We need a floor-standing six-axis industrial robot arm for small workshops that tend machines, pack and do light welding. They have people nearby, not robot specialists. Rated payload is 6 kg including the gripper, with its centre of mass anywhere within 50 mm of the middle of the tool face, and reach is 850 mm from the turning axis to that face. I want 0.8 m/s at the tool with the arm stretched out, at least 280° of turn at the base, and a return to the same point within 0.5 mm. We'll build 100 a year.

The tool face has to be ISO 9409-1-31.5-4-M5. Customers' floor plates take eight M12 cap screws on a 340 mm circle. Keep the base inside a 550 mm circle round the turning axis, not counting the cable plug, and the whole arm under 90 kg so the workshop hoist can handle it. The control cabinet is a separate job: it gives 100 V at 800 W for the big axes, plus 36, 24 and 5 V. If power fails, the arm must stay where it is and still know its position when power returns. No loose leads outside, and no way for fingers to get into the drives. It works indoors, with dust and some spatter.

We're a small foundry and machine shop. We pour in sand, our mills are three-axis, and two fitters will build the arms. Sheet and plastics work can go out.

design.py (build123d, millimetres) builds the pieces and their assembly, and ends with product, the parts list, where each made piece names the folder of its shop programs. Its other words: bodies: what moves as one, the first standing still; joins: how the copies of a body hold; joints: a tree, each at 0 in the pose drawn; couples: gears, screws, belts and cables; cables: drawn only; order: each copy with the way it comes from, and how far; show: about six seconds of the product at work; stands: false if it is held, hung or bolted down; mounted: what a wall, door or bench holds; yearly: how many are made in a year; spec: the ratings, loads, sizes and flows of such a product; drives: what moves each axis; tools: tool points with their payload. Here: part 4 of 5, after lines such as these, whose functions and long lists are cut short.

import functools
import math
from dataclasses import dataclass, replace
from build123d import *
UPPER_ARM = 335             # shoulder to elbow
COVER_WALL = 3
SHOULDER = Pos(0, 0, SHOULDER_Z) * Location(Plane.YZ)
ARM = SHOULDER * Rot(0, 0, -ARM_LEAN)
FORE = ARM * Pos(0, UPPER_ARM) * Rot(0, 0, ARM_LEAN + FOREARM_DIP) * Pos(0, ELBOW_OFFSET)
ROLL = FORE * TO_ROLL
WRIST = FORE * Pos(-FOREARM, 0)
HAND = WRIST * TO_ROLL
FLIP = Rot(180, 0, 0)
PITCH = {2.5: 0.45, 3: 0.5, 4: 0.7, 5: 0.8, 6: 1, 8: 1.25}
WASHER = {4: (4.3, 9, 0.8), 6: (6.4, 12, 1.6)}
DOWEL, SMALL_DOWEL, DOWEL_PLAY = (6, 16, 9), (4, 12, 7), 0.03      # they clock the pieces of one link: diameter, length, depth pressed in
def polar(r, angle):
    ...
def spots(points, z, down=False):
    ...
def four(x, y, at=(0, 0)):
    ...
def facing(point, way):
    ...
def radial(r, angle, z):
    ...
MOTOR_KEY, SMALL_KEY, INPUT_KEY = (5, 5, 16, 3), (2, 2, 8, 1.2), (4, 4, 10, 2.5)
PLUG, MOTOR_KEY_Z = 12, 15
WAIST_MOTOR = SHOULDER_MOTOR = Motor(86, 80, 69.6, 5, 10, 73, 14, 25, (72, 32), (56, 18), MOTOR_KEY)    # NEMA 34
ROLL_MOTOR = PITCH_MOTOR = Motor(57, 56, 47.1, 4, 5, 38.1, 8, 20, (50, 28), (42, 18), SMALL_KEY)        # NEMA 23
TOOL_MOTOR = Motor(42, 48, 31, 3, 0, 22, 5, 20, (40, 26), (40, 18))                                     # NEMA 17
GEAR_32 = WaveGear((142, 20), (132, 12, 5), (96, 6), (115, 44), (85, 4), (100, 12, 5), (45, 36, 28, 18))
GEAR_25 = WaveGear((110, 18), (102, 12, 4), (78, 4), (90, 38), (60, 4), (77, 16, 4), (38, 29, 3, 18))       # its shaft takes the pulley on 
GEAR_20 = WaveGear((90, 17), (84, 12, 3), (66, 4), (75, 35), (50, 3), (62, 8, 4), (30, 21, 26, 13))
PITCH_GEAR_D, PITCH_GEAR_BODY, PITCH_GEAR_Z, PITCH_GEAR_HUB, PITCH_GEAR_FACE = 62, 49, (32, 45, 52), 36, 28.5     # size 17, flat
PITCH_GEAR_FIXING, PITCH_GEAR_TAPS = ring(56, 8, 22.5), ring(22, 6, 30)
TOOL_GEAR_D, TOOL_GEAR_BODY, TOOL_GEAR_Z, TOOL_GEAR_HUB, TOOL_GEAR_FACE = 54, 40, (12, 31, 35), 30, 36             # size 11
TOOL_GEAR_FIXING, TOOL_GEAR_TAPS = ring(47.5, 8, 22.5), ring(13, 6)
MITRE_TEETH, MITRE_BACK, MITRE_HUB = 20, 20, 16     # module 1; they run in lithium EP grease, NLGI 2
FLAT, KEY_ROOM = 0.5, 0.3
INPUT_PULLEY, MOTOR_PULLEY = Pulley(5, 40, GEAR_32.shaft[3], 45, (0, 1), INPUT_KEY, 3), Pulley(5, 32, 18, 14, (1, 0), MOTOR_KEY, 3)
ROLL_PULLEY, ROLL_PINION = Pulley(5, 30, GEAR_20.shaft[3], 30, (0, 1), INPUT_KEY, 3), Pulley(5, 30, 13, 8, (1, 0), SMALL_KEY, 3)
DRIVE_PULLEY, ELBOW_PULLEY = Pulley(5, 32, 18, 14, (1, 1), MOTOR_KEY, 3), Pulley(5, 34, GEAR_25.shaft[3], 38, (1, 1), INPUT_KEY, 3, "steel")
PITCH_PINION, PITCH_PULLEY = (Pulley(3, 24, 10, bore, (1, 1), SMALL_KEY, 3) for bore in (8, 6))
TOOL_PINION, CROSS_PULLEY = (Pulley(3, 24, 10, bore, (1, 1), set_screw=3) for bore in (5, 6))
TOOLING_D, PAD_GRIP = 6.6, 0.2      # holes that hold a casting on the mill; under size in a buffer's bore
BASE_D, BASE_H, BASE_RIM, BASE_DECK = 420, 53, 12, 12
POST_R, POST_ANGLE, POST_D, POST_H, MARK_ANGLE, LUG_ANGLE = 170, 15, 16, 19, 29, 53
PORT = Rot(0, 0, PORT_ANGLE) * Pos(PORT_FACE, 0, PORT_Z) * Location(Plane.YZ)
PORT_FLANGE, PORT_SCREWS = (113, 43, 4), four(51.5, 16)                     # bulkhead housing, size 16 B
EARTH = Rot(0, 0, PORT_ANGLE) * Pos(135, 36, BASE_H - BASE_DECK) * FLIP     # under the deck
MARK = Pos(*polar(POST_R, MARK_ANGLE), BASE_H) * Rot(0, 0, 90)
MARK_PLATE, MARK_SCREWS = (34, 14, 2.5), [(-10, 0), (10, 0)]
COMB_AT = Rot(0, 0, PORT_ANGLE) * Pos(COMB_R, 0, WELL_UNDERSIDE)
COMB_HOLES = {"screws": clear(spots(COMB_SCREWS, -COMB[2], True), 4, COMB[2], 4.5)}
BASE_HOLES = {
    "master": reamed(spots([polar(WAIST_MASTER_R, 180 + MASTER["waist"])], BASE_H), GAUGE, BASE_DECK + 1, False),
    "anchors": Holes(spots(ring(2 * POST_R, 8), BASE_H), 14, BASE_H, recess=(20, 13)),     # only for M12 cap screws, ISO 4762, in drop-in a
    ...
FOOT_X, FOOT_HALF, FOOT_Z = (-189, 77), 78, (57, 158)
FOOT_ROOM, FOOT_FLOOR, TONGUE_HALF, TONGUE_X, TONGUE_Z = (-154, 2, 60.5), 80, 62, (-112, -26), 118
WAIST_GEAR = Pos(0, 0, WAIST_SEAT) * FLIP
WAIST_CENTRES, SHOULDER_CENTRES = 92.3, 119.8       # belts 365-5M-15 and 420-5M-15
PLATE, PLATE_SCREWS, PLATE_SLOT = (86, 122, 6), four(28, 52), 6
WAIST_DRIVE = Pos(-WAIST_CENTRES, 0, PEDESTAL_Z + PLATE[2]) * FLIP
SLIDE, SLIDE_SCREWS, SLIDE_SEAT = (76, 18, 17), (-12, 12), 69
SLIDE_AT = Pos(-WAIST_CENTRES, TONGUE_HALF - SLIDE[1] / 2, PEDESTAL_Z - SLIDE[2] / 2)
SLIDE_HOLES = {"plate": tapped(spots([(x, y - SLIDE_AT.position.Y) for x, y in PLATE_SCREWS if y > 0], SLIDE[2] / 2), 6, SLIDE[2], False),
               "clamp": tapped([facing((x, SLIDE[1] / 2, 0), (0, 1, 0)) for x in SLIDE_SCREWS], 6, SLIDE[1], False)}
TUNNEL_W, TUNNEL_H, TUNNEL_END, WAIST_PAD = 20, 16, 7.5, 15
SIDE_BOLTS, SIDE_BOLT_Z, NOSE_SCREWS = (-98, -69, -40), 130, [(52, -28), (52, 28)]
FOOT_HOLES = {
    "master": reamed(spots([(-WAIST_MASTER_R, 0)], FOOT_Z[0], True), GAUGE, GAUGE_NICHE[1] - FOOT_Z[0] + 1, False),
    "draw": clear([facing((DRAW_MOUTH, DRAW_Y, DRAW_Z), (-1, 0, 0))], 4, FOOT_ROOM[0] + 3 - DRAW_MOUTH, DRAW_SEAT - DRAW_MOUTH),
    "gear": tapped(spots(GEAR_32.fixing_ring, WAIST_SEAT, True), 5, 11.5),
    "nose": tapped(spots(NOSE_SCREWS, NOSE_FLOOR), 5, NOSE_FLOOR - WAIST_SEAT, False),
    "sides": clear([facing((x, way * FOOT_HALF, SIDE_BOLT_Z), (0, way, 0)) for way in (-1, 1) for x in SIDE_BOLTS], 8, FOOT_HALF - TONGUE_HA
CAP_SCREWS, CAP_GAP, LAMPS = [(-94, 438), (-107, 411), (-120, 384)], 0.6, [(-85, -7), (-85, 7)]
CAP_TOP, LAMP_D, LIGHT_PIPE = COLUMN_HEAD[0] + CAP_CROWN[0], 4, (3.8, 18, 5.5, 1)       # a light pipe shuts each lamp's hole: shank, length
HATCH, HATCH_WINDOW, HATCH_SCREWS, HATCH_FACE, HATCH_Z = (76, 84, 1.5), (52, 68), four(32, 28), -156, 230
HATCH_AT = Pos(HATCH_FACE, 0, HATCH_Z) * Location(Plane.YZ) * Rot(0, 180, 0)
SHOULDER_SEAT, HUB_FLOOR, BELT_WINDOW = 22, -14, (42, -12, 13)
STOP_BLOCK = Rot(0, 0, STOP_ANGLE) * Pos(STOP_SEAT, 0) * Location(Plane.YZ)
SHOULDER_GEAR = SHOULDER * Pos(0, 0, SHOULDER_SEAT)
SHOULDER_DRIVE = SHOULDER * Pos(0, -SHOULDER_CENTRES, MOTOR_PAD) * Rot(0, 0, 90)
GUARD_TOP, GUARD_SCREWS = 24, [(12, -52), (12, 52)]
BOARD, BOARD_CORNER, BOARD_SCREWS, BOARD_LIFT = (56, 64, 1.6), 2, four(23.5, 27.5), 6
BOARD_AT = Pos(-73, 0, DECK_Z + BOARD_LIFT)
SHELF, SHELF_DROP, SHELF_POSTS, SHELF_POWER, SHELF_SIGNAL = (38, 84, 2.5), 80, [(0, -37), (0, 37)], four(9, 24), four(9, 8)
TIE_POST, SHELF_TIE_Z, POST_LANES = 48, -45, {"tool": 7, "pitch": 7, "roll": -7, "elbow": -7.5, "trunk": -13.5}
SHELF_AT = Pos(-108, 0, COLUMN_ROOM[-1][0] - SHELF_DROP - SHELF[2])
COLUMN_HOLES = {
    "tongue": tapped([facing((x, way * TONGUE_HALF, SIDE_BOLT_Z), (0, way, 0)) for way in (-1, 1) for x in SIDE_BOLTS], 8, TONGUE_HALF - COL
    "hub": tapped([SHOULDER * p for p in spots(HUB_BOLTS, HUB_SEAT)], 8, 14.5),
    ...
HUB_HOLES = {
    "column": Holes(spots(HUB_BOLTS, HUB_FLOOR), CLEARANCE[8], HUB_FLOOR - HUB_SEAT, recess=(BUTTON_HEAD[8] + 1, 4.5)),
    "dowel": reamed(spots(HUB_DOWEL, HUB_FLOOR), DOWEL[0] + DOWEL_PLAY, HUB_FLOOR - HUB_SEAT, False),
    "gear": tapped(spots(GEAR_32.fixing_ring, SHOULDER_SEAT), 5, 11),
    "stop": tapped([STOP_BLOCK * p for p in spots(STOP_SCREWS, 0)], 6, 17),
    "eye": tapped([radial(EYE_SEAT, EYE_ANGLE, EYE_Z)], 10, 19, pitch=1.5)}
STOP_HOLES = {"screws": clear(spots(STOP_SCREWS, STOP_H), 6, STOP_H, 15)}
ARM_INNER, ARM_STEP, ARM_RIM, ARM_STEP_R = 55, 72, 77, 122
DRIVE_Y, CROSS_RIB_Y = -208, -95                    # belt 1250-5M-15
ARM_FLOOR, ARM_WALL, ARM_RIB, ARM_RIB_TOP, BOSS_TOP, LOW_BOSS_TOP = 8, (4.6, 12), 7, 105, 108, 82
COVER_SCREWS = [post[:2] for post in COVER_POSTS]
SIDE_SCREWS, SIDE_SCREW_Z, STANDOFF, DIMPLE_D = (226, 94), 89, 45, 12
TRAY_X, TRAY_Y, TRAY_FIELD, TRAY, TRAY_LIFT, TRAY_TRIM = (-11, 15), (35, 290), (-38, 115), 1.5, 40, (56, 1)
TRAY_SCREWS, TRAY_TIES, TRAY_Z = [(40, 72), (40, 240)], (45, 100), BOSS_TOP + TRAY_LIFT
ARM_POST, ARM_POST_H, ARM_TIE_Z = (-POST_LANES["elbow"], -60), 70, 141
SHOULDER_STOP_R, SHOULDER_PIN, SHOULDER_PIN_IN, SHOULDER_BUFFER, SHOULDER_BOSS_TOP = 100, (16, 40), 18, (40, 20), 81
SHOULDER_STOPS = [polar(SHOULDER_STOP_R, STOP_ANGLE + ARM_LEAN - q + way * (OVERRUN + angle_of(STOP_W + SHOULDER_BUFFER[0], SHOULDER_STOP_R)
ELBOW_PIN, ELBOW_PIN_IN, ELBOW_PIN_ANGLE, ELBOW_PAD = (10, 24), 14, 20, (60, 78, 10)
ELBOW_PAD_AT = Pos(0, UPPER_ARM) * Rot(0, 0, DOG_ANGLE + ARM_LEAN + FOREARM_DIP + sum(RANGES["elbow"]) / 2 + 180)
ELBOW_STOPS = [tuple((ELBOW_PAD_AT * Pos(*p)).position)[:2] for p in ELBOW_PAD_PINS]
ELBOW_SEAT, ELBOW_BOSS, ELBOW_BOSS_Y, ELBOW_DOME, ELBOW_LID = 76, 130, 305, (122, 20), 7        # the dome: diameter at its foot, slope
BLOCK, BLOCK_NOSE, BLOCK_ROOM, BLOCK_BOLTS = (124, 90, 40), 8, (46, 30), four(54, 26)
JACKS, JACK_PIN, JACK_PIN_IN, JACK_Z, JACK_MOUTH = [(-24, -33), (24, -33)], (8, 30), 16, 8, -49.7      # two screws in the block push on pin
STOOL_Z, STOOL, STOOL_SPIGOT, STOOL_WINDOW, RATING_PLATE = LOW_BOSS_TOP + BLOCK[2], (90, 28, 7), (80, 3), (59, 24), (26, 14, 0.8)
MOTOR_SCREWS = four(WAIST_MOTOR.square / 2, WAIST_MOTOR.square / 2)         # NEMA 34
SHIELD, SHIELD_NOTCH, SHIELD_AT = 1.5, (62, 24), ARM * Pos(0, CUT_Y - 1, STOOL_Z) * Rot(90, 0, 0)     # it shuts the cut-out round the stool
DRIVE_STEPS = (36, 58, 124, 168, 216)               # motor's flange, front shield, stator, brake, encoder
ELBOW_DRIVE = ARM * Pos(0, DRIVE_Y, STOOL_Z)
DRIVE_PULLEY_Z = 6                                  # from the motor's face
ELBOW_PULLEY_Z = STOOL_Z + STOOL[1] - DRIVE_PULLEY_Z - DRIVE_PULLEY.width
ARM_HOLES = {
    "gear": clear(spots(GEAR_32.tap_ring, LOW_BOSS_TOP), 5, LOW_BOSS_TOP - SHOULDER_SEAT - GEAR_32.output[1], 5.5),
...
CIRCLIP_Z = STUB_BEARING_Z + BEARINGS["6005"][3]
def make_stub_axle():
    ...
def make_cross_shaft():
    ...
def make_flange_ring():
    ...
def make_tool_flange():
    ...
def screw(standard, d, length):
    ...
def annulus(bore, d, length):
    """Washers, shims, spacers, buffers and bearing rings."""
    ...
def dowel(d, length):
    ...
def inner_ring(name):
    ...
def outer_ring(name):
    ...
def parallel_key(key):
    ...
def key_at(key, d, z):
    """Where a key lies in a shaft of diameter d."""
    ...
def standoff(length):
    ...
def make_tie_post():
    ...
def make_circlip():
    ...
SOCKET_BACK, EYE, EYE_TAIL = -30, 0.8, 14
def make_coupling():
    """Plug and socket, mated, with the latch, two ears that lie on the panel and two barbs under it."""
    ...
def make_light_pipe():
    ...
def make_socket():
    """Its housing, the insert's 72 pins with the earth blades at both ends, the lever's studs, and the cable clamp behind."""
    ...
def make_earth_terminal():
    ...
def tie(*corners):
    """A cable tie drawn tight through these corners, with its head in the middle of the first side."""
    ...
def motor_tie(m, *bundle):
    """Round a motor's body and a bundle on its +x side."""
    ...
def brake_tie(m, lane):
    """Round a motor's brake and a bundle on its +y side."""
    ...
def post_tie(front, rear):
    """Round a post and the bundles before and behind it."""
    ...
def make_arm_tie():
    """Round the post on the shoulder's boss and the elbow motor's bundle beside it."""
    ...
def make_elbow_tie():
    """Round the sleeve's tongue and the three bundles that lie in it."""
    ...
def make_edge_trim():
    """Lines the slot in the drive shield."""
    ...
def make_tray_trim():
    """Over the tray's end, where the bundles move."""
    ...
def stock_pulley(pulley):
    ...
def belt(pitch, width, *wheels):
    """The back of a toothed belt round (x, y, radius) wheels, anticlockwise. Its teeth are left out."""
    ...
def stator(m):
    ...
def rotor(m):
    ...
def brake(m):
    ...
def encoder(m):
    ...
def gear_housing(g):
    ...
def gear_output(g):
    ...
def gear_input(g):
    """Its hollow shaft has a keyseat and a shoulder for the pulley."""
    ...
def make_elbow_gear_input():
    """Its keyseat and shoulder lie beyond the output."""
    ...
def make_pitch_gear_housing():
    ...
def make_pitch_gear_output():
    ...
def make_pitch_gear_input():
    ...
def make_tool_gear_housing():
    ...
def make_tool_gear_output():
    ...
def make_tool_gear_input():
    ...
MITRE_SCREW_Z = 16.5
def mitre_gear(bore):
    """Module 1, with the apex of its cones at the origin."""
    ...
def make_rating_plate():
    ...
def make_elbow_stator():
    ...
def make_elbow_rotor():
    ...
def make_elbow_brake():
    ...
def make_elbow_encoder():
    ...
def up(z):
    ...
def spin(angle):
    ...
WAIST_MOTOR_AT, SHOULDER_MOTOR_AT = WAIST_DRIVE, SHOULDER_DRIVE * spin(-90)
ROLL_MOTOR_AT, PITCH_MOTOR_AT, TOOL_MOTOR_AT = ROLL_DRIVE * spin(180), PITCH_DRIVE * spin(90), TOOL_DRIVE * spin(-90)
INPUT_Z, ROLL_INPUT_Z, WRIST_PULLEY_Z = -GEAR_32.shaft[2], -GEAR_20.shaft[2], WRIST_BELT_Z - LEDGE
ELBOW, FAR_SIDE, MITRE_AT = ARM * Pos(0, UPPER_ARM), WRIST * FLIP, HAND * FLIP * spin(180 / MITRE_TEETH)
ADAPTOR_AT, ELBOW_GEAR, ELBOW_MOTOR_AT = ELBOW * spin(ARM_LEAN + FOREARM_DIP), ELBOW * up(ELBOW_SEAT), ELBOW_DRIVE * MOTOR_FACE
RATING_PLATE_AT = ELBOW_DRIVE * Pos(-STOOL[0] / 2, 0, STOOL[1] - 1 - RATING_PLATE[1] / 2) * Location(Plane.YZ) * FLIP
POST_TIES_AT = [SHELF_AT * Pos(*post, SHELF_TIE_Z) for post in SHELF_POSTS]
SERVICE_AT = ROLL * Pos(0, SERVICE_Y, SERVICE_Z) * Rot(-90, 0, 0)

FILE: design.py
SHELLS_AT = [FORE * up(CORE_HALF), FORE * FLIP * up(CORE_HALF)]
POST_AT = Pos(*polar(POST_R, POST_ANGLE), BASE_H)
WAIST_PADS = [Pos(0, 0, FOOT_Z[0] + TUNNEL_H - WAIST_PAD) * spin(180) * Pos(POST_R, 0), Pos(0, 0, FOOT_Z[0] + TUNNEL_H) * spin(180) * FLIP * Pos(POST_R, 0)]
WRIST_PADS = [WRIST * up(-WRIST_HALF), FAR_SIDE * up(WRIST_HALF - STOP_GROOVE[1])]
ROLL_STOP_AT = ROLL * Pos(*ROLL_STOP, DRUM_Z) * spin(ROLL_DOG_ANGLE)
ROLL_DOG_AT = ROLL * spin(ROLL_DOG_ANGLE) * Pos(COLLAR_D / 2, 0, ROLL_DOG_Z) * Location(Plane.YZ)
ROLL_PINION_Z = 7
PITCH_LANE, TOOL_LANE = 29, 24      # of the bundles, in their motors' frames


def on(frame, holes, lift=0):
    """Where the screws of a hole pattern bear."""
    return [frame * p * up(lift - (holes.recess[1] if holes.recess else 0)) for p in holes.places]


def at(frame, points, z, down=False):
    return [frame * p for p in spots(points, z, down)]


def flange_screws(frame, gear):
    return at(frame, gear.fixing_ring, gear.flange[1])


def ear_screws(frame, m):
    return at(frame, four(m.square / 2, m.square / 2), -m.ear, True)


def pressed(seats, pin):
    """A dowel in its seat."""
    return seats.places[0] * up(-pin[2]) * dowel(*pin[:2])


def tail_couplings(rows):
    """Their latches lie to the rear."""
    return [ROLL_MOTOR_AT * Pos(TAIL_LANE, y, SHELF[2]) * Rot(0, 180, 0) for y in rows]


def grub(frame, pulley, length):
    return [frame * radial(pulley.grip + length, 0, pulley.width / 2)]


WORLD = Location()
KEYS = {"Motor key": [frame * key_at(MOTOR_KEY, MOTOR_PULLEY.bore, MOTOR_KEY_Z) for frame in (WAIST_MOTOR_AT, SHOULDER_MOTOR_AT, ELBOW_MOTOR_AT)],
        "Input key": [*[frame * key_at(INPUT_KEY, g.shaft[0], g.shaft[3] / 2 - g.shaft[2]) for frame, g in ((WAIST_GEAR, GEAR_32), (SHOULDER_GEAR, GEAR_32), (ROLL_GEAR, GEAR_20))],
                      ELBOW * key_at(INPUT_KEY, ELBOW_PULLEY.bore, ELBOW_PULLEY_Z + ELBOW_PULLEY.width / 2)],
        "Small key": [*[frame * key_at(SMALL_KEY, ROLL_MOTOR.shaft, MOTOR_KEY_Z) for frame in (ROLL_MOTOR_AT, PITCH_MOTOR_AT)], WRIST * key_at(SMALL_KEY, PITCH_PULLEY.bore, WRIST_BELT_Z + PITCH_PULLEY.width / 2)]}
WASHERS = {"Waist plate washer": (6, "column", on(SLIDE_AT, SLIDE_HOLES["plate"], PLATE[2])),
           "Waist slide washer": (6, "column", on(SLIDE_AT, SLIDE_HOLES["clamp"], SLIDE_SEAT - TONGUE_HALF)),
           "Shoulder plate washer": (6, "column", at(SHOULDER_DRIVE, PLATE_SCREWS, PLATE[2])),
           "Drive block washer": (6, "upper arm", at(ELBOW_DRIVE, BLOCK_BOLTS, SHIELD)),
           "Roll bridge washer": (4, "elbow housing", at(ROLL, ROLL_BRIDGE_SCREWS, ROLL_BRIDGE_Z[1], True)),
           "Pitch plate washer": (4, "forearm", at(PITCH_DRIVE, PITCH_PLATE_SCREWS, PITCH_PLATE[2])),
           "Tool plate washer": (4, "forearm", at(TOOL_DRIVE, TOOL_PLATE_SCREWS, TOOL_PLATE[2]))}


def over(washer):
    d, body, places = WASHERS[washer]
    return [p * up(WASHER[d][2]) for p in places]


CAP, BUTTON, SUNK, GRUB = "ISO4762", "ISO7380", "ISO10642", "ISO4026"
# Cap screws are class 12.9.
SCREWS = {      # standard, thread, length, body, places
    "Zero mark screw": (SUNK, 3, 8, "base", at(MARK, MARK_SCREWS, MARK_PLATE[2])),
    "Socket screw": (CAP, 4, 10, "base", at(PORT, PORT_SCREWS, PORT_FLANGE[2])),
    "Earth screw": (CAP, 4, 6, "base", [EARTH * up(EYE)]),
    "Harness clamp screw": (CAP, 4, 12, "base", on(COMB_AT, COMB_HOLES["screws"])),
    "Waist output screw": (CAP, 5, 16, "base", on(WORLD, BASE_HOLES["gear"])),
    "Waist flange screw": (CAP, 5, 30, "column", flange_screws(WAIST_GEAR, GEAR_32)),
    "Waist input set screw": (GRUB, 3, 4, "waist input", grub(WAIST_GEAR * up(INPUT_Z), INPUT_PULLEY, 4)),
    "Waist pulley set screw": (GRUB, 3, 6, "waist rotor", grub(WAIST_MOTOR_AT * up(PLATE[2]), MOTOR_PULLEY, 6)),
    "Waist motor screw": (CAP, 5, 16, "column", ear_screws(WAIST_DRIVE, WAIST_MOTOR)),
    "Waist plate screw": (CAP, 6, 20, "column", over("Waist plate washer")),
    "Waist draw screw": (CAP, 4, 50, "column", on(WORLD, FOOT_HOLES["draw"])),
    "Waist slide screw": (CAP, 6, 20, "column", over("Waist slide washer")),
    "Column bolt": (CAP, 8, 20, "column", on(WORLD, FOOT_HOLES["sides"])),
    "Nose cover screw": (CAP, 5, 20, "column", at(WORLD, NOSE_SCREWS, NOSE_SEAT)),
    "Hatch screw": (BUTTON, 4, 10, "column", at(HATCH_AT, HATCH_SCREWS, HATCH[2])),
    "Hub bolt": (BUTTON, 8, 16, "column", on(SHOULDER, HUB_HOLES["column"])),
    "Shoulder flange screw": (CAP, 5, 30, "column", flange_screws(SHOULDER_GEAR, GEAR_32)),
    "Shoulder stop screw": (CAP, 6, 35, "column", on(SHOULDER * STOP_BLOCK, STOP_HOLES["screws"])),
    "Shoulder input set screw": (GRUB, 3, 4, "shoulder input", grub(SHOULDER_GEAR * up(INPUT_Z), INPUT_PULLEY, 4)),
    "Shoulder pulley set screw": (GRUB, 3, 6, "shoulder rotor", grub(SHOULDER_MOTOR_AT * up(PLATE[2]), MOTOR_PULLEY, 6)),
    "Shoulder motor screw": (CAP, 5, 16, "column", ear_screws(SHOULDER_DRIVE, SHOULDER_MOTOR)),
    "Shoulder plate screw": (CAP, 6, 20, "column", over("Shoulder plate washer")),
    "Belt guard screw": (CAP, 4, 10, "column", at(SHOULDER_DRIVE, GUARD_SCREWS, GUARD_SEAT)),
    "Shelf screw": (CAP, 4, 16, "column", on(WORLD, COLUMN_HOLES["shelf"])),
    "Board screw": (CAP, 3, 12, "column", at(BOARD_AT, BOARD_SCREWS, BOARD[2])),
    "Head cover screw": (BUTTON, 4, 10, "column", on(WORLD, COLUMN_HOLES["cap"], COVER_WALL + CAP_GAP)),
    "Shoulder output screw": (CAP, 5, 20, "upper arm", on(ARM, ARM_HOLES["gear"])),
    "Elbow output screw": (CAP, 4, 12, "upper arm", on(ARM, ARM_HOLES["elbow gear"])),
    "Elbow input set screw": (GRUB, 3, 3, "elbow input", grub(ELBOW * up(ELBOW_PULLEY_Z), ELBOW_PULLEY, 3)),
    "Drive pulley set screw": (GRUB, 3, 6, "elbow rotor", grub(ELBOW_MOTOR_AT * up(DRIVE_PULLEY_Z), DRIVE_PULLEY, 6)),
    "Jack screw": (GRUB, 6, 12, "upper arm", [ELBOW_DRIVE * facing((x, y - JACK_PIN[0] / 2 - 12, JACK_Z - BLOCK[2]), (0, -1, 0)) for x, y in JACKS]),
    "Elbow motor screw": (CAP, 5, 40, "upper arm", on(ELBOW_DRIVE * up(-BLOCK[2]), BLOCK_HOLES["motor"])),
    "Drive block bolt": (CAP, 6, 55, "upper arm", over("Drive block washer")),
    "Tray screw": (CAP, 4, 10, "upper arm", at(ARM, TRAY_SCREWS, TRAY_Z + TRAY)),
    "Arm cover screw": (CAP, 4, 10, "upper arm", on(ARM, COVER_HOLES["top"])),
    "Arm side screw": (BUTTON, 4, 10, "upper arm", on(ARM, COVER_HOLES["sides"])),
    "Elbow adaptor bolt": (CAP, 6, 16, "elbow housing", on(ADAPTOR_AT, ADAPTOR_HOLES["bolts"])),
    "Elbow flange screw": (CAP, 4, 25, "elbow housing", flange_screws(ADAPTOR_AT * up(ELBOW_SEAT), GEAR_25)),
    "Roll flange screw": (CAP, 3, 25, "elbow housing", flange_screws(ROLL_GEAR, GEAR_20)),
    "Roll input set screw": (GRUB, 3, 4, "roll input", grub(ROLL_GEAR * up(ROLL_INPUT_Z), ROLL_PULLEY, 4)),
    "Roll pulley set screw": (GRUB, 3, 6, "roll rotor", grub(ROLL_MOTOR_AT * up(ROLL_PINION_Z), ROLL_PINION, 6)),
    "Roll motor screw": (CAP, 4, 10, "elbow housing", ear_screws(ROLL_DRIVE, ROLL_MOTOR)),
    "Roll bridge screw": (CAP, 4, 30, "elbow housing", over("Roll bridge washer")),
    "Tail cover screw": (CAP, 5, 16, "elbow housing", at(ROLL, BOX_SCREWS, TAIL_SEAT, True)),
    "Tail cover bolt": (CAP, 5, 70, "elbow housing", on(ROLL, TAIL_HOLES["drum"])),
    "Service block screw": (CAP, 5, 16, "elbow housing", on(SERVICE_AT, SERVICE_HOLES["screws"])),
    "Drum blanking screw": (BUTTON, 5, 8, "elbow housing", on(ROLL, HOUSING_HOLES["plug"])),
    "Collar bolt": (CAP, 4, 55, "forearm", at(ROLL, GEAR_20.tap_ring, FOREARM_REAR + REAR_WALL)),
    "Pitch flange screw": (CAP, 3, 12, "forearm", at(WRIST, PITCH_GEAR_FIXING, PITCH_GEAR_Z[2])),
    "Pitch motor screw": (CAP, 4, 10, "forearm", ear_screws(PITCH_DRIVE, PITCH_MOTOR)),
    "Pitch plate screw": (CAP, 4, 12, "forearm", over("Pitch plate washer")),
    "Pitch pulley set screw": (GRUB, 3, 4, "pitch rotor", grub(PITCH_MOTOR_AT * up(WRIST_PULLEY_Z), PITCH_PINION, 4)),
    "Pitch input set screw": (GRUB, 3, 4, "pitch input", grub(WRIST * up(WRIST_BELT_Z), PITCH_PULLEY, 4)),
    "Tool motor screw": (CAP, 3, 8, "forearm", at(TOOL_DRIVE, four(TOOL_MOTOR.square / 2, TOOL_MOTOR.square / 2), TOOL_PLATE[2])),
    "Tool plate screw": (CAP, 4, 12, "forearm", over("Tool plate washer")),
    "Tool pulley set screw": (GRUB, 3, 4, "tool rotor", grub(TOOL_MOTOR_AT * up(WRIST_PULLEY_Z), TOOL_PINION, 4)),
    "Cross pulley set screw": (GRUB, 3, 4, "cross shaft", grub(FAR_SIDE * up(WRIST_BELT_Z), CROSS_PULLEY, 4)),
    "Cross mitre set screw": (GRUB, 3, 4, "cross shaft", [FAR_SIDE * radial(3 - FLAT + 4, 0, MITRE_SCREW_Z)]),
    "Tool mitre set screw": (GRUB, 3, 4, "tool input", [MITRE_AT * radial(2.5 - FLAT + 4, 0, MITRE_SCREW_Z)]),
    "Shell screw": (CAP, 4, 10, "forearm", [p for shell in SHELLS_AT for p in on(shell, SHELL_HOLES["screws"])]),
    "Pitch output screw": (CAP, 4, 12, "wrist", on(WRIST, WRIST_HOLES["gear"])),
    "Stub axle screw": (CAP, 3, 10, "wrist", on(FAR_SIDE, STUB_HOLES["screws"])),
    "Flange ring screw": (CAP, 2.5, 12, "wrist", on(HAND, RING_HOLES["screws"])),
    "Tool flange screw": (CAP, 3, 8, "flange", on(HAND, FLANGE_HOLES["screws"]))}


def screws(name):
    standard, d, length, body, places = SCREWS[name]
    return [p * screw(standard, d, length) for p in places]


def washers(name):
    d, body, places = WASHERS[name]
    return [p * annulus(*WASHER[d]) for p in places]


if __name__ == "__main__":
    sleeve, plate, input_pulley, motor_pulley = make_cable_sleeve(), make_motor_plate(), stock_pulley(INPUT_PULLEY), stock_pulley(MOTOR_PULLEY)
    housing_32, output_32, input_32 = gear_housing(GEAR_32), gear_output(GEAR_32), gear_input(GEAR_32)
    shell, waist_pad, wrist_pad, coupling = make_forearm_shell(), make_waist_pad(), make_wrist_pad(), make_coupling()
    tie_post, light_pipe = make_tie_post(), make_light_pipe()
    tray_tie = tie((TRAY_X[0], TRAY + 4), (TRAY_X[0], 0), (TRAY_X[1], 0), (TRAY_X[1], TRAY), (9, TRAY + 6.4), (-9, TRAY + 6.4))
    input_belt = lambda centres: belt(5, 15, (0, 0, MOTOR_PULLEY.r), (centres, 0, INPUT_PULLEY.r))
    wrist_belt = lambda centres: belt(3, 6, (0, 0, PITCH_PULLEY.r), (centres, 0, PITCH_PULLEY.r))
    assembly = Compound(children=[
        WORLD * make_base(),  # Base disc-1
        POST_AT * make_stop_post(),  # Stop post-1
        MARK * make_zero_mark(),  # Zero mark-1
        PORT * make_socket(),  # Harness socket-1
        EARTH * make_earth_terminal(),  # Earth terminal-1
        COMB_AT * make_harness_clamp(),  # Harness clamp-1
        WAIST_GEAR * housing_32,  # Waist gear housing-1
        WAIST_GEAR * output_32,  # Waist gear output-1
        WAIST_GEAR * input_32,  # Waist wave generator-1
        *[p * sleeve for p in (WAIST_GEAR, ARM * up(SHOULDER_SEAT))],  # Cable sleeve
        *[p * up(INPUT_Z) * input_pulley for p in (WAIST_GEAR, SHOULDER_GEAR)],  # Input pulley
        *[p * up(PLATE[2]) * motor_pulley for p in (WAIST_MOTOR_AT, SHOULDER_MOTOR_AT)],  # Motor pulley
        *[p * plate for p in (WAIST_DRIVE, SHOULDER_DRIVE)],  # Motor plate
        WORLD * make_foot(),  # Foot-1
        *[p * waist_pad for p in WAIST_PADS],  # Waist pad
        SLIDE_AT * make_waist_slide(),  # Waist slide-1
        WAIST_MOTOR_AT * stator(WAIST_MOTOR),  # Waist motor stator-1
        WAIST_MOTOR_AT * rotor(WAIST_MOTOR),  # Waist motor rotor-1
        WAIST_MOTOR_AT * brake(WAIST_MOTOR),  # Waist brake-1
        WAIST_MOTOR_AT * encoder(WAIST_MOTOR),  # Waist encoder-1
        WAIST_DRIVE * up(PLATE[2] + 1.5) * input_belt(WAIST_CENTRES),  # Waist belt-1
        WORLD * make_nose_cover(),  # Nose cover-1
        WORLD * make_column(),  # Column-1
        HATCH_AT * make_column_hatch(),  # Column hatch-1
        pressed(COLUMN_HOLES["dowel"], DOWEL),  # Hub dowel-1
        SHOULDER * make_shoulder_hub(),  # Shoulder hub-1
        SHOULDER * STOP_BLOCK * make_shoulder_stop(),  # Shoulder stop-1
        SHOULDER_GEAR * housing_32,  # Shoulder gear housing-1
        ARM * up(SHOULDER_SEAT) * output_32,  # Shoulder gear output-1
        SHOULDER_GEAR * input_32,  # Shoulder wave generator-1
        SHOULDER_MOTOR_AT * stator(SHOULDER_MOTOR),  # Shoulder motor stator-1
        SHOULDER_MOTOR_AT * rotor(SHOULDER_MOTOR),  # Shoulder motor rotor-1
        SHOULDER_MOTOR_AT * brake(SHOULDER_MOTOR),  # Shoulder brake-1
        SHOULDER_MOTOR_AT * encoder(SHOULDER_MOTOR),  # Shoulder encoder-1
        SHOULDER_DRIVE * up(PLATE[2] + 1.5) * input_belt(SHOULDER_CENTRES),  # Shoulder belt-1
        SHOULDER_DRIVE * make_belt_guard(),  # Belt guard-1
        SHELF_AT * make_coupling_shelf(),  # Coupling shelf-1
        *[p * standoff(SHELF_DROP) for p in at(SHELF_AT, SHELF_POSTS, SHELF[2])],  # Shelf standoff
        *[p * tie_post for p in at(SHELF_AT, SHELF_POSTS, 0, True)],  # Tie post
        POST_TIES_AT[0] * post_tie("pitch", "roll"),  # Shelf tie-1
        POST_TIES_AT[1] * post_tie("tool", "trunk"),  # Trunk tie-1
        *[p * coupling for p in at(SHELF_AT, SHELF_POWER, 0) + tail_couplings(TAIL_POWER)],  # Power coupling
        *[p * coupling for p in at(SHELF_AT, SHELF_SIGNAL, 0) + tail_couplings(TAIL_SIGNAL)],  # Signal coupling
        BOARD_AT * make_brake_board(),  # Brake board-1
        *[p * annulus(3.2, 6, BOARD_LIFT) for p in at(BOARD_AT, BOARD_SCREWS, -BOARD_LIFT)],  # Board spacer
        WORLD * make_head_cover(),  # Head cover-1
        *[p * light_pipe for p in at(WORLD, LAMPS, CAP_TOP)],  # Light pipe
        ARM * make_arm_core(),  # Upper arm core-1
        *[p * dowel(*SHOULDER_PIN) for p in at(ARM, SHOULDER_STOPS, ARM_INNER + SHOULDER_PIN_IN - SHOULDER_PIN[1])],  # Shoulder stop pin
        *[p * annulus(SHOULDER_PIN[0] - PAD_GRIP, *SHOULDER_BUFFER) for p in at(ARM, SHOULDER_STOPS, ARM_INNER - SHOULDER_BUFFER[1])],  # Shoulder buffer
        *[p * dowel(*ELBOW_PIN) for p in at(ARM, ELBOW_STOPS, ARM_STEP + ELBOW_PIN_IN - ELBOW_PIN[1])],  # Elbow stop pin
        ARM * ELBOW_PAD_AT * up(ARM_STEP - ELBOW_PAD[2]) * make_elbow_pad(),  # Elbow pad-1
        *[p * dowel(*JACK_PIN) for p in at(ELBOW_DRIVE, JACKS, -BLOCK[2] - JACK_PIN_IN)],  # Jack pin
        ELBOW_DRIVE * up(-BLOCK[2]) * make_drive_block(),  # Drive block-1
        SHIELD_AT * make_drive_shield(),  # Drive shield-1
        SHIELD_AT * make_edge_trim(),  # Edge trim-1
        ELBOW_DRIVE * make_motor_stool(),  # Motor stool-1
        RATING_PLATE_AT * make_rating_plate(),  # Rating plate-1
        ELBOW_DRIVE * make_elbow_stator(),  # Elbow motor stator-1
        ELBOW_DRIVE * make_elbow_rotor(),  # Elbow motor rotor-1
        ELBOW_DRIVE * make_elbow_brake(),  # Elbow brake-1
        ELBOW_DRIVE * make_elbow_encoder(),  # Elbow encoder-1
        ELBOW_MOTOR_AT * up(DRIVE_PULLEY_Z) * stock_pulley(DRIVE_PULLEY),  # Drive pulley-1
        ARM * up(ELBOW_PULLEY_Z + 1.5) * belt(5, 15, (0, DRIVE_Y, DRIVE_PULLEY.r), (0, UPPER_ARM, ELBOW_PULLEY.r)),  # Elbow belt-1
        ELBOW * up(ELBOW_PULLEY_Z) * stock_pulley(ELBOW_PULLEY),  # Elbow pulley-1
        ADAPTOR_AT * up(ELBOW_SEAT) * gear_housing(GEAR_25),  # Elbow gear housing-1
        ELBOW_GEAR * gear_output(GEAR_25),  # Elbow gear output-1
        ELBOW_GEAR * make_elbow_gear_input(),  # Elbow wave generator-1
        ADAPTOR_AT * make_elbow_adaptor(),  # Elbow adaptor-1
        ADAPTOR_AT * make_elbow_sleeve(),  # Elbow sleeve-1
        ADAPTOR_AT * up(LINER_TIE_Z) * make_elbow_tie(),  # Elbow tie-1
        *[p * standoff(TRAY_LIFT) for p in at(ARM, TRAY_SCREWS, BOSS_TOP)],  # Tray standoff
        ARM * up(TRAY_Z) * make_cable_tray(),  # Cable tray-1
        ARM * up(TRAY_Z) * make_tray_trim(),  # Tray trim-1
        *[ARM * Pos(0, y, TRAY_Z) * Location(Plane.XZ) * tray_tie for y in TRAY_TIES],  # Tray tie
        ARM * Pos(*ARM_POST, LOW_BOSS_TOP) * standoff(ARM_POST_H),  # Arm post-1
        ARM * Pos(*ARM_POST, ARM_TIE_Z) * make_arm_tie(),  # Arm tie-1
        *[p * standoff(STANDOFF) for p in at(ARM, COVER_SCREWS, BOSS_TOP)],  # Cover standoff
        ARM * make_arm_cover(),  # Upper arm cover-1
        ARM * make_lead_hood(),  # Lead hood-1
        ROLL * make_elbow_housing(),  # Elbow housing-1
        ROLL * pressed(HOUSING_HOLES["dowel"], DOWEL),  # Elbow dowel-1
        ROLL_GEAR * gear_housing(GEAR_20),  # Roll gear housing-1
        ROLL_GEAR * gear_output(GEAR_20),  # Roll gear output-1
        ROLL_GEAR * gear_input(GEAR_20),  # Roll wave generator-1
        ROLL_GEAR * make_roll_sleeve(),  # Roll sleeve-1
        ROLL_GEAR * up(ROLL_INPUT_Z) * stock_pulley(ROLL_PULLEY),  # Roll pulley-1
        ROLL * make_roll_motor_bridge(),  # Roll motor bridge-1

        ROLL_MOTOR_AT * stator(ROLL_MOTOR),  # Roll motor stator-1
        ROLL_MOTOR_AT * rotor(ROLL_MOTOR),  # Roll motor rotor-1
        ROLL_MOTOR_AT * brake(ROLL_MOTOR),  # Roll brake-1
        ROLL_MOTOR_AT * encoder(ROLL_MOTOR),  # Roll encoder-1
        ROLL_MOTOR_AT * up(ROLL_PINION_Z) * stock_pulley(ROLL_PINION),  # Roll pinion-1
        ROLL_GEAR * up(ROLL_INPUT_Z + 1.5) * belt(5, 9, (0, -ROLL_CENTRES, ROLL_PINION.r), (0, 0, ROLL_PULLEY.r)),  # Roll belt-1
        ROLL_STOP_AT * up(ROLL_PAD[2] - ROLL_PIN[1]) * dowel(*ROLL_PIN),  # Roll stop pin-1
        ROLL_STOP_AT * make_roll_pad(),  # Roll pad-1
        ROLL_MOTOR_AT * up(-52) * motor_tie(ROLL_MOTOR, (TAIL_LANE + 3.2, TAIL_POWER[0] - 3), (TAIL_LANE + 3.2, TAIL_POWER[1] + 3), (ROLL_LANE[0], ROLL_LANE[1] + 3.5)),  # Roll tie-1
        SERVICE_AT * make_service_block(),  # Service block-1
        ROLL * make_tail_cover(),  # Tail cover-1
        ROLL * make_roll_collar(),  # Roll collar-1
        ROLL * pressed(COLLAR_HOLES["dowel"], SMALL_DOWEL),  # Collar dowel-1
        ROLL_DOG_AT * make_roll_dog(),  # Roll dog-1
        FORE * make_forearm_core(),  # Forearm core-1
        *[p * shell for p in SHELLS_AT],  # Forearm shell
        PITCH_DRIVE * make_pitch_motor_plate(),  # Pitch motor plate-1
        PITCH_MOTOR_AT * stator(PITCH_MOTOR),  # Pitch motor stator-1
        PITCH_MOTOR_AT * rotor(PITCH_MOTOR),  # Pitch motor rotor-1
        PITCH_MOTOR_AT * brake(PITCH_MOTOR),  # Pitch brake-1
        PITCH_MOTOR_AT * encoder(PITCH_MOTOR),  # Pitch encoder-1
        PITCH_MOTOR_AT * up(-81) * brake_tie(PITCH_MOTOR, PITCH_LANE),  # Pitch tie-1
        PITCH_MOTOR_AT * up(WRIST_PULLEY_Z) * stock_pulley(PITCH_PINION),  # Pitch pinion-1
        WRIST * up(WRIST_BELT_Z) * stock_pulley(PITCH_PULLEY),  # Pitch pulley-1
        FAR_SIDE * up(WRIST_BELT_Z) * stock_pulley(CROSS_PULLEY),  # Cross pulley-1
        WRIST * up(WRIST_BELT_Z + 2) * wrist_belt(PITCH_CENTRES),  # Pitch belt-1
        WRIST * make_pitch_gear_housing(),  # Pitch gear housing-1
        WRIST * make_pitch_gear_output(),  # Pitch gear output-1
        WRIST * make_pitch_gear_input(),  # Pitch wave generator-1
        TOOL_DRIVE * make_tool_motor_plate(),  # Tool motor plate-1
        TOOL_MOTOR_AT * stator(TOOL_MOTOR),  # Tool motor stator-1
        TOOL_MOTOR_AT * rotor(TOOL_MOTOR),  # Tool motor rotor-1
        TOOL_MOTOR_AT * brake(TOOL_MOTOR),  # Tool brake-1
        TOOL_MOTOR_AT * up(-68) * brake_tie(TOOL_MOTOR, TOOL_LANE),  # Tool tie-1
        TOOL_MOTOR_AT * encoder(TOOL_MOTOR),  # Tool encoder-1
        TOOL_MOTOR_AT * up(WRIST_PULLEY_Z) * stock_pulley(TOOL_PINION),  # Tool pinion-1
        FAR_SIDE * up(WRIST_BELT_Z + 2) * wrist_belt(TOOL_CENTRES),  # Tool belt-1
        FAR_SIDE * Pos(WRIST_STOP_R, 0, CORE_HALF) * make_wrist_stop_pin(),  # Wrist stop pin-1
        *[p * wrist_pad for p in WRIST_PADS],  # Wrist pad
        WRIST * make_wrist_body(),  # Wrist body-1
        FAR_SIDE * make_stub_axle(),  # Stub axle-1
        FAR_SIDE * up(STUB_BEARING_Z) * inner_ring("6005"),  # Fork bearing inner ring-1
        FAR_SIDE * up(STUB_BEARING_Z) * outer_ring("6005"),  # Fork bearing outer ring-1
        FAR_SIDE * up(CIRCLIP_Z) * make_circlip(),  # Fork circlip-1
        FAR_SIDE * make_cross_shaft(),  # Cross shaft-1
        *[FAR_SIDE * up(z) * inner_ring("696") for z in (STUB_INNER, STUB_END - 5)],  # Cross bearing inner ring
        *[FAR_SIDE * up(z) * outer_ring("696") for z in (STUB_INNER, STUB_END - 5)],  # Cross bearing outer ring
        *[FAR_SIDE * up(z) * annulus(6.1, 8.5, 1) for z in (MITRE_BACK, STUB_END, STUB_END + 1)],  # Cross shim
        FAR_SIDE * mitre_gear(6),  # Cross mitre gear-1
        MITRE_AT * mitre_gear(5),  # Tool mitre gear-1
        HAND * make_tool_gear_housing(),  # Tool gear housing-1
        HAND * make_tool_gear_output(),  # Tool gear output-1
        HAND * spin(-180 / MITRE_TEETH) * make_tool_gear_input(),  # Tool wave generator-1
        HAND * make_flange_ring(),  # Flange ring-1
        HAND * make_tool_flange(),  # Tool flange-1
        *[p * parallel_key(MOTOR_KEY) for p in KEYS["Motor key"]],  # Motor key
        *[p * parallel_key(INPUT_KEY) for p in KEYS["Input key"]],  # Input key
        *[p * parallel_key(SMALL_KEY) for p in KEYS["Small key"]],  # Small key
        *washers("Waist plate washer"),  # Waist plate washer
        *washers("Waist slide washer"),  # Waist slide washer
        *washers("Shoulder plate washer"),  # Shoulder plate washer
        *washers("Drive block washer"),  # Drive block washer
        *washers("Roll bridge washer"),  # Roll bridge washer
        *washers("Pitch plate washer"),  # Pitch plate washer
        *washers("Tool plate washer"),  # Tool plate washer
        *screws("Zero mark screw"),  # Zero mark screw
        *screws("Socket screw"),  # Socket screw
        *screws("Earth screw"),  # Earth screw
        *screws("Harness clamp screw"),  # Harness clamp screw
        *screws("Waist output screw"),  # Waist output screw
        *screws("Waist flange screw"),  # Waist flange screw
        *screws("Waist input set screw"),  # Waist input set screw
        *screws("Waist pulley set screw"),  # Waist pulley set screw
        *screws("Waist motor screw"),  # Waist motor screw
        *screws("Waist plate screw"),  # Waist plate screw
        *screws("Waist draw screw"),  # Waist draw screw
        *screws("Waist slide screw"),  # Waist slide screw
        *screws("Column bolt"),  # Column bolt
        *screws("Nose cover screw"),  # Nose cover screw
        *screws("Hatch screw"),  # Hatch screw
        *screws("Hub bolt"),  # Hub bolt
        *screws("Shoulder flange screw"),  # Shoulder flange screw
        *screws("Shoulder stop screw"),  # Shoulder stop screw
        *screws("Shoulder input set screw"),  # Shoulder input set screw
        *screws("Shoulder pulley set screw"),  # Shoulder pulley set screw
        *screws("Shoulder motor screw"),  # Shoulder motor screw
        *screws("Shoulder plate screw"),  # Shoulder plate screw
        *screws("Belt guard screw"),  # Belt guard screw
        *screws("Shelf screw"),  # Shelf screw
        *screws("Board screw"),  # Board screw
        *screws("Head cover screw"),  # Head cover screw
        *screws("Shoulder output screw"),  # Shoulder output screw
        *screws("Elbow output screw"),  # Elbow output screw
        *screws("Elbow input set screw"),  # Elbow input set screw
        *screws("Drive pulley set screw"),  # Drive pulley set screw
        *screws("Jack screw"),  # Jack screw
        *screws("Elbow motor screw"),  # Elbow motor screw
        *screws("Drive block bolt"),  # Drive block bolt
        *screws("Tray screw"),  # Tray screw
        *screws("Arm cover screw"),  # Arm cover screw
        *screws("Arm side screw"),  # Arm side screw
        *screws("Elbow adaptor bolt"),  # Elbow adaptor bolt
        *screws("Elbow flange screw"),  # Elbow flange screw
        *screws("Roll flange screw"),  # Roll flange screw
        *screws("Roll input set screw"),  # Roll input set screw
        *screws("Roll pulley set screw"),  # Roll pulley set screw
        *screws("Roll motor screw"),  # Roll motor screw
        *screws("Roll bridge screw"),  # Roll bridge screw
        *screws("Tail cover screw"),  # Tail cover screw
        *screws("Tail cover bolt"),  # Tail cover bolt
        *screws("Service block screw"),  # Service block screw
        *screws("Drum blanking screw"),  # Drum blanking screw
        *screws("Collar bolt"),  # Collar bolt
        *screws("Pitch flange screw"),  # Pitch flange screw
        *screws("Pitch motor screw"),  # Pitch motor screw
        *screws("Pitch plate screw"),  # Pitch plate screw
        *screws("Pitch pulley set screw"),  # Pitch pulley set screw
        *screws("Pitch input set screw"),  # Pitch input set screw
        *screws("Tool motor screw"),  # Tool motor screw
        *screws("Tool plate screw"),  # Tool plate screw
        *screws("Tool pulley set screw"),  # Tool pulley set screw
        *screws("Cross pulley set screw"),  # Cross pulley set screw
        *screws("Cross mitre set screw"),  # Cross mitre set screw
        *screws("Tool mitre set screw"),  # Tool mitre set screw
        *screws("Shell screw"),  # Shell screw
        *screws("Pitch output screw"),  # Pitch output screw
        *screws("Stub axle screw"),  # Stub axle screw
        *screws("Flange ring screw"),  # Flange ring screw
        *screws("Tool flange screw"),  # Tool flange screw
    ])


# ================================================================ the product
def named(name, count):
    return [f"{name}-{k + 1}" for k in range(count)]


def one(*names):
    return [n if n[-1].isdigit() else f"{n}-1" for n in names]


def point(frame, x=0, y=0, z=0):
    return [round(v, 3) for v in (frame * Pos(x, y, z)).position]


def way(frame, x=0, y=0, z=1):
    return [round(v, 6) for v in (frame * Pos(x, y, z)).position - frame.position]


def taps(points, d, z0, z1, pitch=0):
    return [{"male": False, "d": d, "pitch": pitch or PITCH[d], "from": [x, y, z0], "to": [x, y, z1]} for x, y in points]


def male(d, pitch, z0, z1):
    return [{"male": True, "d": d, "pitch": pitch, "from": [0, 0, z0], "to": [0, 0, z1]}]


def cross_tap(d, outside, bore, z):
    return [{"male": False, "d": d, "pitch": PITCH[d], "from": [outside, 0, z], "to": [bore / 2, 0, z]}]


LIGHT, DARK, BLACK = "#e4e0d5 paint", "#5d6a78 paint", "#1c1c1a paint"


def made(material, finish, folder):
    return {"folder": folder, "material": material, "finish": finish}


def bought(name, grams, finish="steel", material="steel", threads=None):
    return {"bought": name, "grams": grams, "finish": finish, "material": material, **({"threads": threads} if threads else {})}


def bought_pulley(pulley, grams):
    name = f"timing pulley HTD {pulley.pitch}M, {pulley.teeth} teeth, bore {pulley.bore}" + (f", keyed {pulley.key[0]}" if pulley.key else "")
    return bought(name + (", steel C45" if pulley.material == "steel" else ""), grams, pulley.material, pulley.material,
                  pulley.set_screw and cross_tap(pulley.set_screw, pulley.r, 2 * (pulley.grip + (KEY_ROOM if pulley.key else FLAT)), pulley.width / 2))


def bought_belt(length, pitch, width, grams):
    return bought(f"toothed belt HTD {length}-{pitch}M-{width}, {pitch} mm pitch, {width} wide, high-torque grade", grams, "black rubber", "rubber")


def wave_gear(joint, gear, name, grams):
    face = gear.output[1]
    return {f"{joint} gear housing": bought(name, 0.42 * grams), f"{joint} wave generator": bought(name, 0.16 * grams),
            f"{joint} gear output": bought(name, 0.42 * grams, threads=taps(gear.tap_ring, gear.taps[2], face, face - 2.2 * gear.taps[2]))}


def stepper(joint, name, stator_g, rotor_g, encoder_g, brake_g, threads=None):
    return {f"{joint} motor stator": bought(name, stator_g, BLACK, threads=threads), f"{joint} motor rotor": bought(name, rotor_g), f"{joint} encoder": bought(name, encoder_g, BLACK, "aluminium"),
            f"{joint} brake": bought(name, brake_g, BLACK)}


CAST, BAR = "aluminium A356", "aluminium 6061-T6"
PAD = "rubber"                                         # polyurethane sheet, 90 Shore A, cut like rubber
ENCODER = "multi-turn absolute encoder, 17 bit, without battery"
LARGE_MOTOR = f"closed-loop stepper motor NEMA 34, 86 x 80, 4.5 N m, 7 A, 2.2 mH, with cable clamp at its plug, 24 V brake 4 N m and {ENCODER}"
SMALL_MOTOR = f"closed-loop stepper motor NEMA 23, 57 x 56, 1.2 N m, 3 A, with 24 V brake 1 N m and {ENCODER}"
ELBOW_MOTOR = f"closed-loop stepper motor NEMA 34, 86 x 96, 6.4 N m, 5 A, 4.4 mH, with 24 V brake 2.5 N m and {ENCODER}"
PITCH_UNIT = "strain wave gear unit size 17, flat, 50:1, with input shaft, crossed-roller bearing and lip seal"
TOOL_UNIT = "strain wave gear unit size 11, 50:1, with input shaft, crossed-roller bearing and lip seal"
COUPLER = "in-line connector pair, 2 x 3 contacts at 3 mm pitch (Micro-Fit size), 8.5 A, 250 V, latching, with panel ears"


def lock(screw_name):
    """A patch where plastic is clamped or a belt is set again and again; the earth screw stays bare, locked by its terminal's teeth."""
    patched = any(word in screw_name.lower() for word in ("cover screw", "side screw", "shell", "guard", "board", "plate", "slide", "block bolt", "bridge screw", "jack", "draw", "hatch"))
    return "" if screw_name == "Earth screw" else " with nylon patch" if patched else " with thread lock"


PIECES = {
    "Base disc": made("cast iron", LIGHT, "base_disc"),
    "Stop post": made("steel C45", "blackened steel", "stop_post"),
    "Zero mark": made("mild steel S235", "blackened steel", "zero_mark"),
    "Harness clamp": made(BAR, "aluminium", "harness_clamp"),
    "Cable sleeve": made("acetal (POM)", "white plastic", "cable_sleeve"),
    "Motor plate": made("mild steel S235", "zinc steel", "motor_plate"),
    "Foot": made(CAST, LIGHT, "foot"),
    "Waist pad": made(PAD, "black rubber", "waist_pad"),
    "Waist slide": made(BAR, "aluminium", "waist_slide"),
    "Nose cover": made("resin", DARK, "nose_cover"),
    "Column": made(CAST, DARK, "column"),
    "Column hatch": made("mild steel S235", DARK, "column_hatch"),
    "Shoulder hub": made(BAR, DARK, "shoulder_hub"),
    "Shoulder stop": made(BAR, DARK, "shoulder_stop"),
    "Belt guard": made("resin", DARK, "belt_guard"),
    "Coupling shelf": made("mild steel S235", "zinc steel", "coupling_shelf"),
    "Brake board": made("FR4", "green plastic", "brake_board"),
    "Head cover": made("resin", LIGHT, "head_cover"),
    "Upper arm core": made(CAST, DARK, "upper_arm_core"),
    "Drive block": made(BAR, BLACK, "drive_block"),
    "Drive shield": made("mild steel S235", BLACK, "drive_shield"),
    "Motor stool": made(BAR, BLACK, "motor_stool"),
    "Elbow adaptor": made(BAR, "aluminium", "elbow_adaptor"),
    "Elbow pad": made(PAD, "black rubber", "elbow_pad"),
    "Elbow sleeve": made("acetal (POM)", "white plastic", "elbow_sleeve"),
    "Cable tray": made("mild steel S235", "zinc steel", "cable_tray"),
    "Upper arm cover": made("ABS", LIGHT, "upper_arm_cover"),
    "Lead hood": made("resin", LIGHT, "lead_hood"),
    "Elbow housing": made(CAST, DARK, "elbow_housing"),
    "Roll sleeve": made("acetal (POM)", "white plastic", "roll_sleeve"),
    "Roll motor bridge": made(BAR, "aluminium", "roll_motor_bridge"),
    "Service block": made(BAR, "aluminium", "service_block"),
    "Tail cover": made(CAST, DARK, "tail_cover"),
    "Roll collar": made(BAR, DARK, "roll_collar"),
    "Roll dog": made("alloy steel 42CrMo4", "blackened steel", "roll_dog"),
    "Roll pad": made(PAD, "black rubber", "roll_pad"),
    "Forearm core": made(CAST, LIGHT, "forearm_core") | {"threads": taps([WRIST_STOP], WRIST_PIN_THREAD[0], -CORE_HALF, FOREARM_HOLES["stop thread"].depth - CORE_HALF, WRIST_PIN_THREAD[1])},
    "Forearm shell": made("ABS", LIGHT, "forearm_shell"),
    "Pitch motor plate": made("mild steel S235", "zinc steel", "pitch_motor_plate"),
    "Tool motor plate": made("mild steel S235", "zinc steel", "tool_motor_plate"),
    "Wrist body": made(BAR, "aluminium", "wrist_body"),
    "Wrist pad": made(PAD, "black rubber", "wrist_pad"),
    "Wrist stop pin": made("alloy steel 42CrMo4", "blackened steel", "wrist_stop_pin") | {"threads": male(*WRIST_PIN_THREAD[:2], -PIN_RELIEF, -WRIST_PIN_THREAD[2])},      # with thread lock
    "Stub axle": made("alloy steel 42CrMo4", "blackened steel", "stub_axle"),
    "Cross shaft": made("steel C45", "blackened steel", "cross_shaft"),
    "Flange ring": made(BAR, "aluminium", "flange_ring"),
    "Tool flange": made("steel C45", "blackened steel", "tool_flange"),
    **wave_gear("Waist", GEAR_32, "strain wave gear unit size 32, 50:1, hollow shaft, with crossed-roller bearing and lip seals", 4500),
    **wave_gear("Shoulder", GEAR_32, "strain wave gear unit size 32, 100:1, hollow shaft, with crossed-roller bearing and lip seals", 4500),
    **wave_gear("Elbow", GEAR_25, "strain wave gear unit size 25, 80:1, hollow shaft, with crossed-roller bearing and lip seals", 2200),
    **wave_gear("Roll", GEAR_20, "strain wave gear unit size 20, 50:1, hollow shaft, with crossed-roller bearing and lip seals", 1380),
    "Pitch gear housing": bought(PITCH_UNIT, 220), "Pitch wave generator": bought(PITCH_UNIT, 50),
    "Pitch gear output": bought(PITCH_UNIT, 150, threads=taps(PITCH_GEAR_TAPS, 4, PITCH_GEAR_FACE, PITCH_GEAR_FACE + 9)),
    "Tool gear housing": bought(TOOL_UNIT, 110), "Tool wave generator": bought(TOOL_UNIT, 30),
    "Tool gear output": bought(TOOL_UNIT, 70, threads=taps(TOOL_GEAR_TAPS, 3, TOOL_GEAR_FACE, TOOL_GEAR_FACE - 6.5)),
    **stepper("Waist", LARGE_MOTOR, 1700, 780, 130, 750), **stepper("Shoulder", LARGE_MOTOR, 1700, 780, 130, 750), **stepper("Elbow", ELBOW_MOTOR, 2100, 950, 260, 850, taps(MOTOR_SCREWS, 5, STOOL[1], DRIVE_STEPS[0])),
    **stepper("Roll", SMALL_MOTOR, 520, 200, 70, 290), **stepper("Pitch", SMALL_MOTOR, 520, 200, 70, 290),
    **stepper("Tool", f"closed-loop stepper motor NEMA 17, 42 x 48, 0.5 N m, 2 A, with 24 V brake 0.3 N m and {ENCODER}", 280, 85, 60, 160, taps(four(TOOL_MOTOR.square / 2, TOOL_MOTOR.square / 2), 3, 0, -5)),
    "Rating plate": bought("self-adhesive aluminium rating plate 26 x 14 x 0.8", 0.8, BLACK, "aluminium"),
    **{name: bought_pulley(pulley, grams) for name, pulley, grams in (
        ("Motor pulley", MOTOR_PULLEY, 80), ("Input pulley", INPUT_PULLEY, 62), ("Drive pulley", DRIVE_PULLEY, 82),
        ("Elbow pulley", ELBOW_PULLEY, 130), ("Roll pinion", ROLL_PINION, 55), ("Roll pulley", ROLL_PULLEY, 31),
        ("Pitch pinion", PITCH_PINION, 9), ("Pitch pulley", PITCH_PULLEY, 9), ("Tool pinion", TOOL_PINION, 9), ("Cross pulley", CROSS_PULLEY, 9))},
    "Waist belt": bought_belt(365, 5, 15, 20), "Shoulder belt": bought_belt(420, 5, 15, 23), "Elbow belt": bought_belt(1250, 5, 15, 68),
    "Roll belt": bought_belt(310, 5, 9, 10), "Pitch belt": bought_belt(711, 3, 6, 10), "Tool belt": bought_belt(552, 3, 6, 8),
    "Cross mitre gear": bought("mitre bevel gear, module 1, 20 teeth, hardened, bore 6", 16, threads=cross_tap(3, MITRE_HUB / 2, 6, MITRE_SCREW_Z)),
    "Tool mitre gear": bought("mitre bevel gear, module 1, 20 teeth, hardened, bore 5", 17, threads=cross_tap(3, MITRE_HUB / 2, 5, MITRE_SCREW_Z)),
    **{f"{name} bearing {part} ring": {"bought": f"BEARING {size}"} for name, size in (("Fork", 6005), ("Cross", 696)) for part in ("inner", "outer")},
    **{name: bought(f"parallel key DIN 6885 A {key[0]} x {key[1]} x {key[2]}", round(0.0072 * math.prod(key[:3]), 1)) for name, key in (
        ("Motor key", MOTOR_KEY), ("Input key", INPUT_KEY), ("Small key", SMALL_KEY))},
    "Cross shim": bought("shim 6 x 8.5 x 1", 0.2),
    "Fork circlip": bought("circlip DIN 471 25 x 1.2", 2, "blackened steel", "spring steel") | {"flexible": True},
    **{name: {"bought": f"ISO2338 {d}x{length}"} for name, (d, length) in (("Shoulder stop pin", SHOULDER_PIN), ("Elbow stop pin", ELBOW_PIN), ("Jack pin", JACK_PIN),
                                                                          ("Hub dowel", DOWEL[:2]), ("Elbow dowel", DOWEL[:2]), ("Collar dowel", SMALL_DOWEL[:2]))},
    "Roll stop pin": bought("hardened dowel pin ISO 8734 6 x 24", 5.3),
    "Shoulder buffer": bought("polyurethane buffer sleeve 15.8 x 40 x 20, 90 Shore A", 26, "black rubber", "rubber"),
    "Power coupling": bought(f"{COUPLER}, key A", 3, "black plastic", "PA6"), "Signal coupling": bought(f"{COUPLER}, key B", 3, "white plastic", "PA6"),
    "Tie post": bought(f"hexagon standoff M4 x {TIE_POST}, female at both ends, with thread lock", 0.29 * TIE_POST, "zinc steel", threads=taps([(0, 0)], 4, 0, 10) + taps([(0, 0)], 4, TIE_POST, TIE_POST - 10)),
    "Light pipe": bought("panel light pipe for a 4 mm hole, 18 long, with head", 0.3, "clear", "PC"),
    "Harness socket": bought("keyed heavy-duty connector size 16 B, bulkhead housing with gasket and cable clamp, 72 contacts of 10 A and earth", 260, "grey paint", "aluminium"),
    "Earth terminal": bought("crimp ring terminal M4 with serrated eye", 1, "tin", "copper"),
    **{name: bought(f"cable tie 4.8 x {length}, heat-stabilised", length / 130, "black plastic", "PA6") | {"flexible": True} for name, length in (("Shelf tie", 120), ("Trunk tie", 120), ("Elbow tie", 120), ("Roll tie", 300), ("Pitch tie", 200), ("Tool tie", 200), ("Tray tie", 120), ("Arm tie", 120))},
    "Edge trim": bought("rubber edge trim for 1.5 sheet, as a grommet", 0.6, "black rubber", "rubber"), "Tray trim": bought("rubber edge trim for 1.5 sheet, 56 long", 1.1, "black rubber", "rubber"),
    **{name: bought(f"hexagon standoff M4 x {length}, male and female", 0.31 * length, "zinc steel", threads=male(4, PITCH[4], 0, -7) + taps([(0, 0)], 4, length, length - 10))
       for name, length in (("Cover standoff", STANDOFF), ("Tray standoff", TRAY_LIFT), ("Shelf standoff", SHELF_DROP), ("Arm post", ARM_POST_H))},
    "Board spacer": bought("nylon spacer 3.2 x 6 x 6", 0.2, "white plastic", "PA6"),
    **{name: {"bought": f"ISO7089 M{d}"} for name, (d, body, places) in WASHERS.items()},
    **{name: {"bought": f"{standard} M{d}x{length}{lock(name)}", "finish": "blackened steel"} for name, (standard, d, length, body, places) in SCREWS.items()}}

SHELF_COUPLINGS, TAIL_COUPLINGS = ([f"{kind} coupling-{k}" for kind in ("Power", "Signal") for k in copies] for copies in ((1, 2, 3, 4), (5, 6)))
BODIES = {
    "base": one("Base disc", "Waist gear output", "Cable sleeve-1", "Harness clamp"),
    "column": one("Foot", "Column", "Column hatch", "Hub dowel", "Nose cover", "Head cover", "Shoulder hub", "Shoulder stop", "Belt guard", "Brake board", "Coupling shelf", "Waist gear housing", "Shoulder gear housing",
                  "Waist motor stator", "Waist brake", "Waist encoder", "Waist belt", "Shoulder motor stator", "Shoulder brake", "Shoulder encoder", "Shoulder belt", "Waist slide", "Shelf tie", "Trunk tie")
              + named("Motor plate", 2) + named("Waist pad", 2) + named("Board spacer", 4) + named("Shelf standoff", 2) + named("Tie post", 2) + named("Light pipe", 2) + SHELF_COUPLINGS,
    "waist input": one("Waist wave generator", "Input pulley-1", "Input key-1"), "waist rotor": one("Waist motor rotor", "Motor pulley-1", "Motor key-1"),
    "shoulder input": one("Shoulder wave generator", "Input pulley-2", "Input key-2"), "shoulder rotor": one("Shoulder motor rotor", "Motor pulley-2", "Motor key-2"),
    "upper arm": one("Upper arm core", "Upper arm cover", "Lead hood", "Shoulder gear output", "Cable sleeve-2", "Drive block", "Drive shield", "Motor stool", "Rating plate", "Elbow motor stator", "Elbow brake", "Elbow encoder",
                     "Elbow belt", "Elbow gear output", "Elbow pad", "Edge trim", "Cable tray", "Tray trim", "Arm post", "Arm tie") + named("Cover standoff", 6)
                 + [copy for name in ("Shoulder stop pin", "Shoulder buffer", "Elbow stop pin", "Jack pin", "Tray standoff", "Tray tie") for copy in named(name, 2)],
    "elbow input": one("Elbow wave generator", "Elbow pulley", "Input key-4"), "elbow rotor": one("Elbow motor rotor", "Drive pulley", "Motor key-3"),
    "elbow housing": one("Elbow housing", "Elbow adaptor", "Elbow gear housing", "Elbow sleeve", "Elbow tie", "Elbow dowel", "Roll gear housing", "Roll motor bridge", "Roll motor stator", "Roll brake", "Roll encoder",
                         "Roll belt", "Roll stop pin", "Roll pad", "Service block", "Tail cover", "Roll tie") + TAIL_COUPLINGS,
    "roll input": one("Roll wave generator", "Roll pulley", "Input key-3"), "roll rotor": one("Roll motor rotor", "Roll pinion", "Small key-1"),
    "forearm": one("Forearm core", "Roll collar", "Collar dowel", "Roll dog", "Roll gear output", "Roll sleeve", "Pitch motor plate", "Pitch motor stator", "Pitch brake", "Pitch encoder", "Pitch belt", "Pitch tie", "Pitch gear housing",
                   "Tool motor plate", "Tool motor stator", "Tool brake", "Tool encoder", "Tool belt", "Tool tie", "Wrist stop pin", "Fork bearing outer ring") + named("Forearm shell", 2),
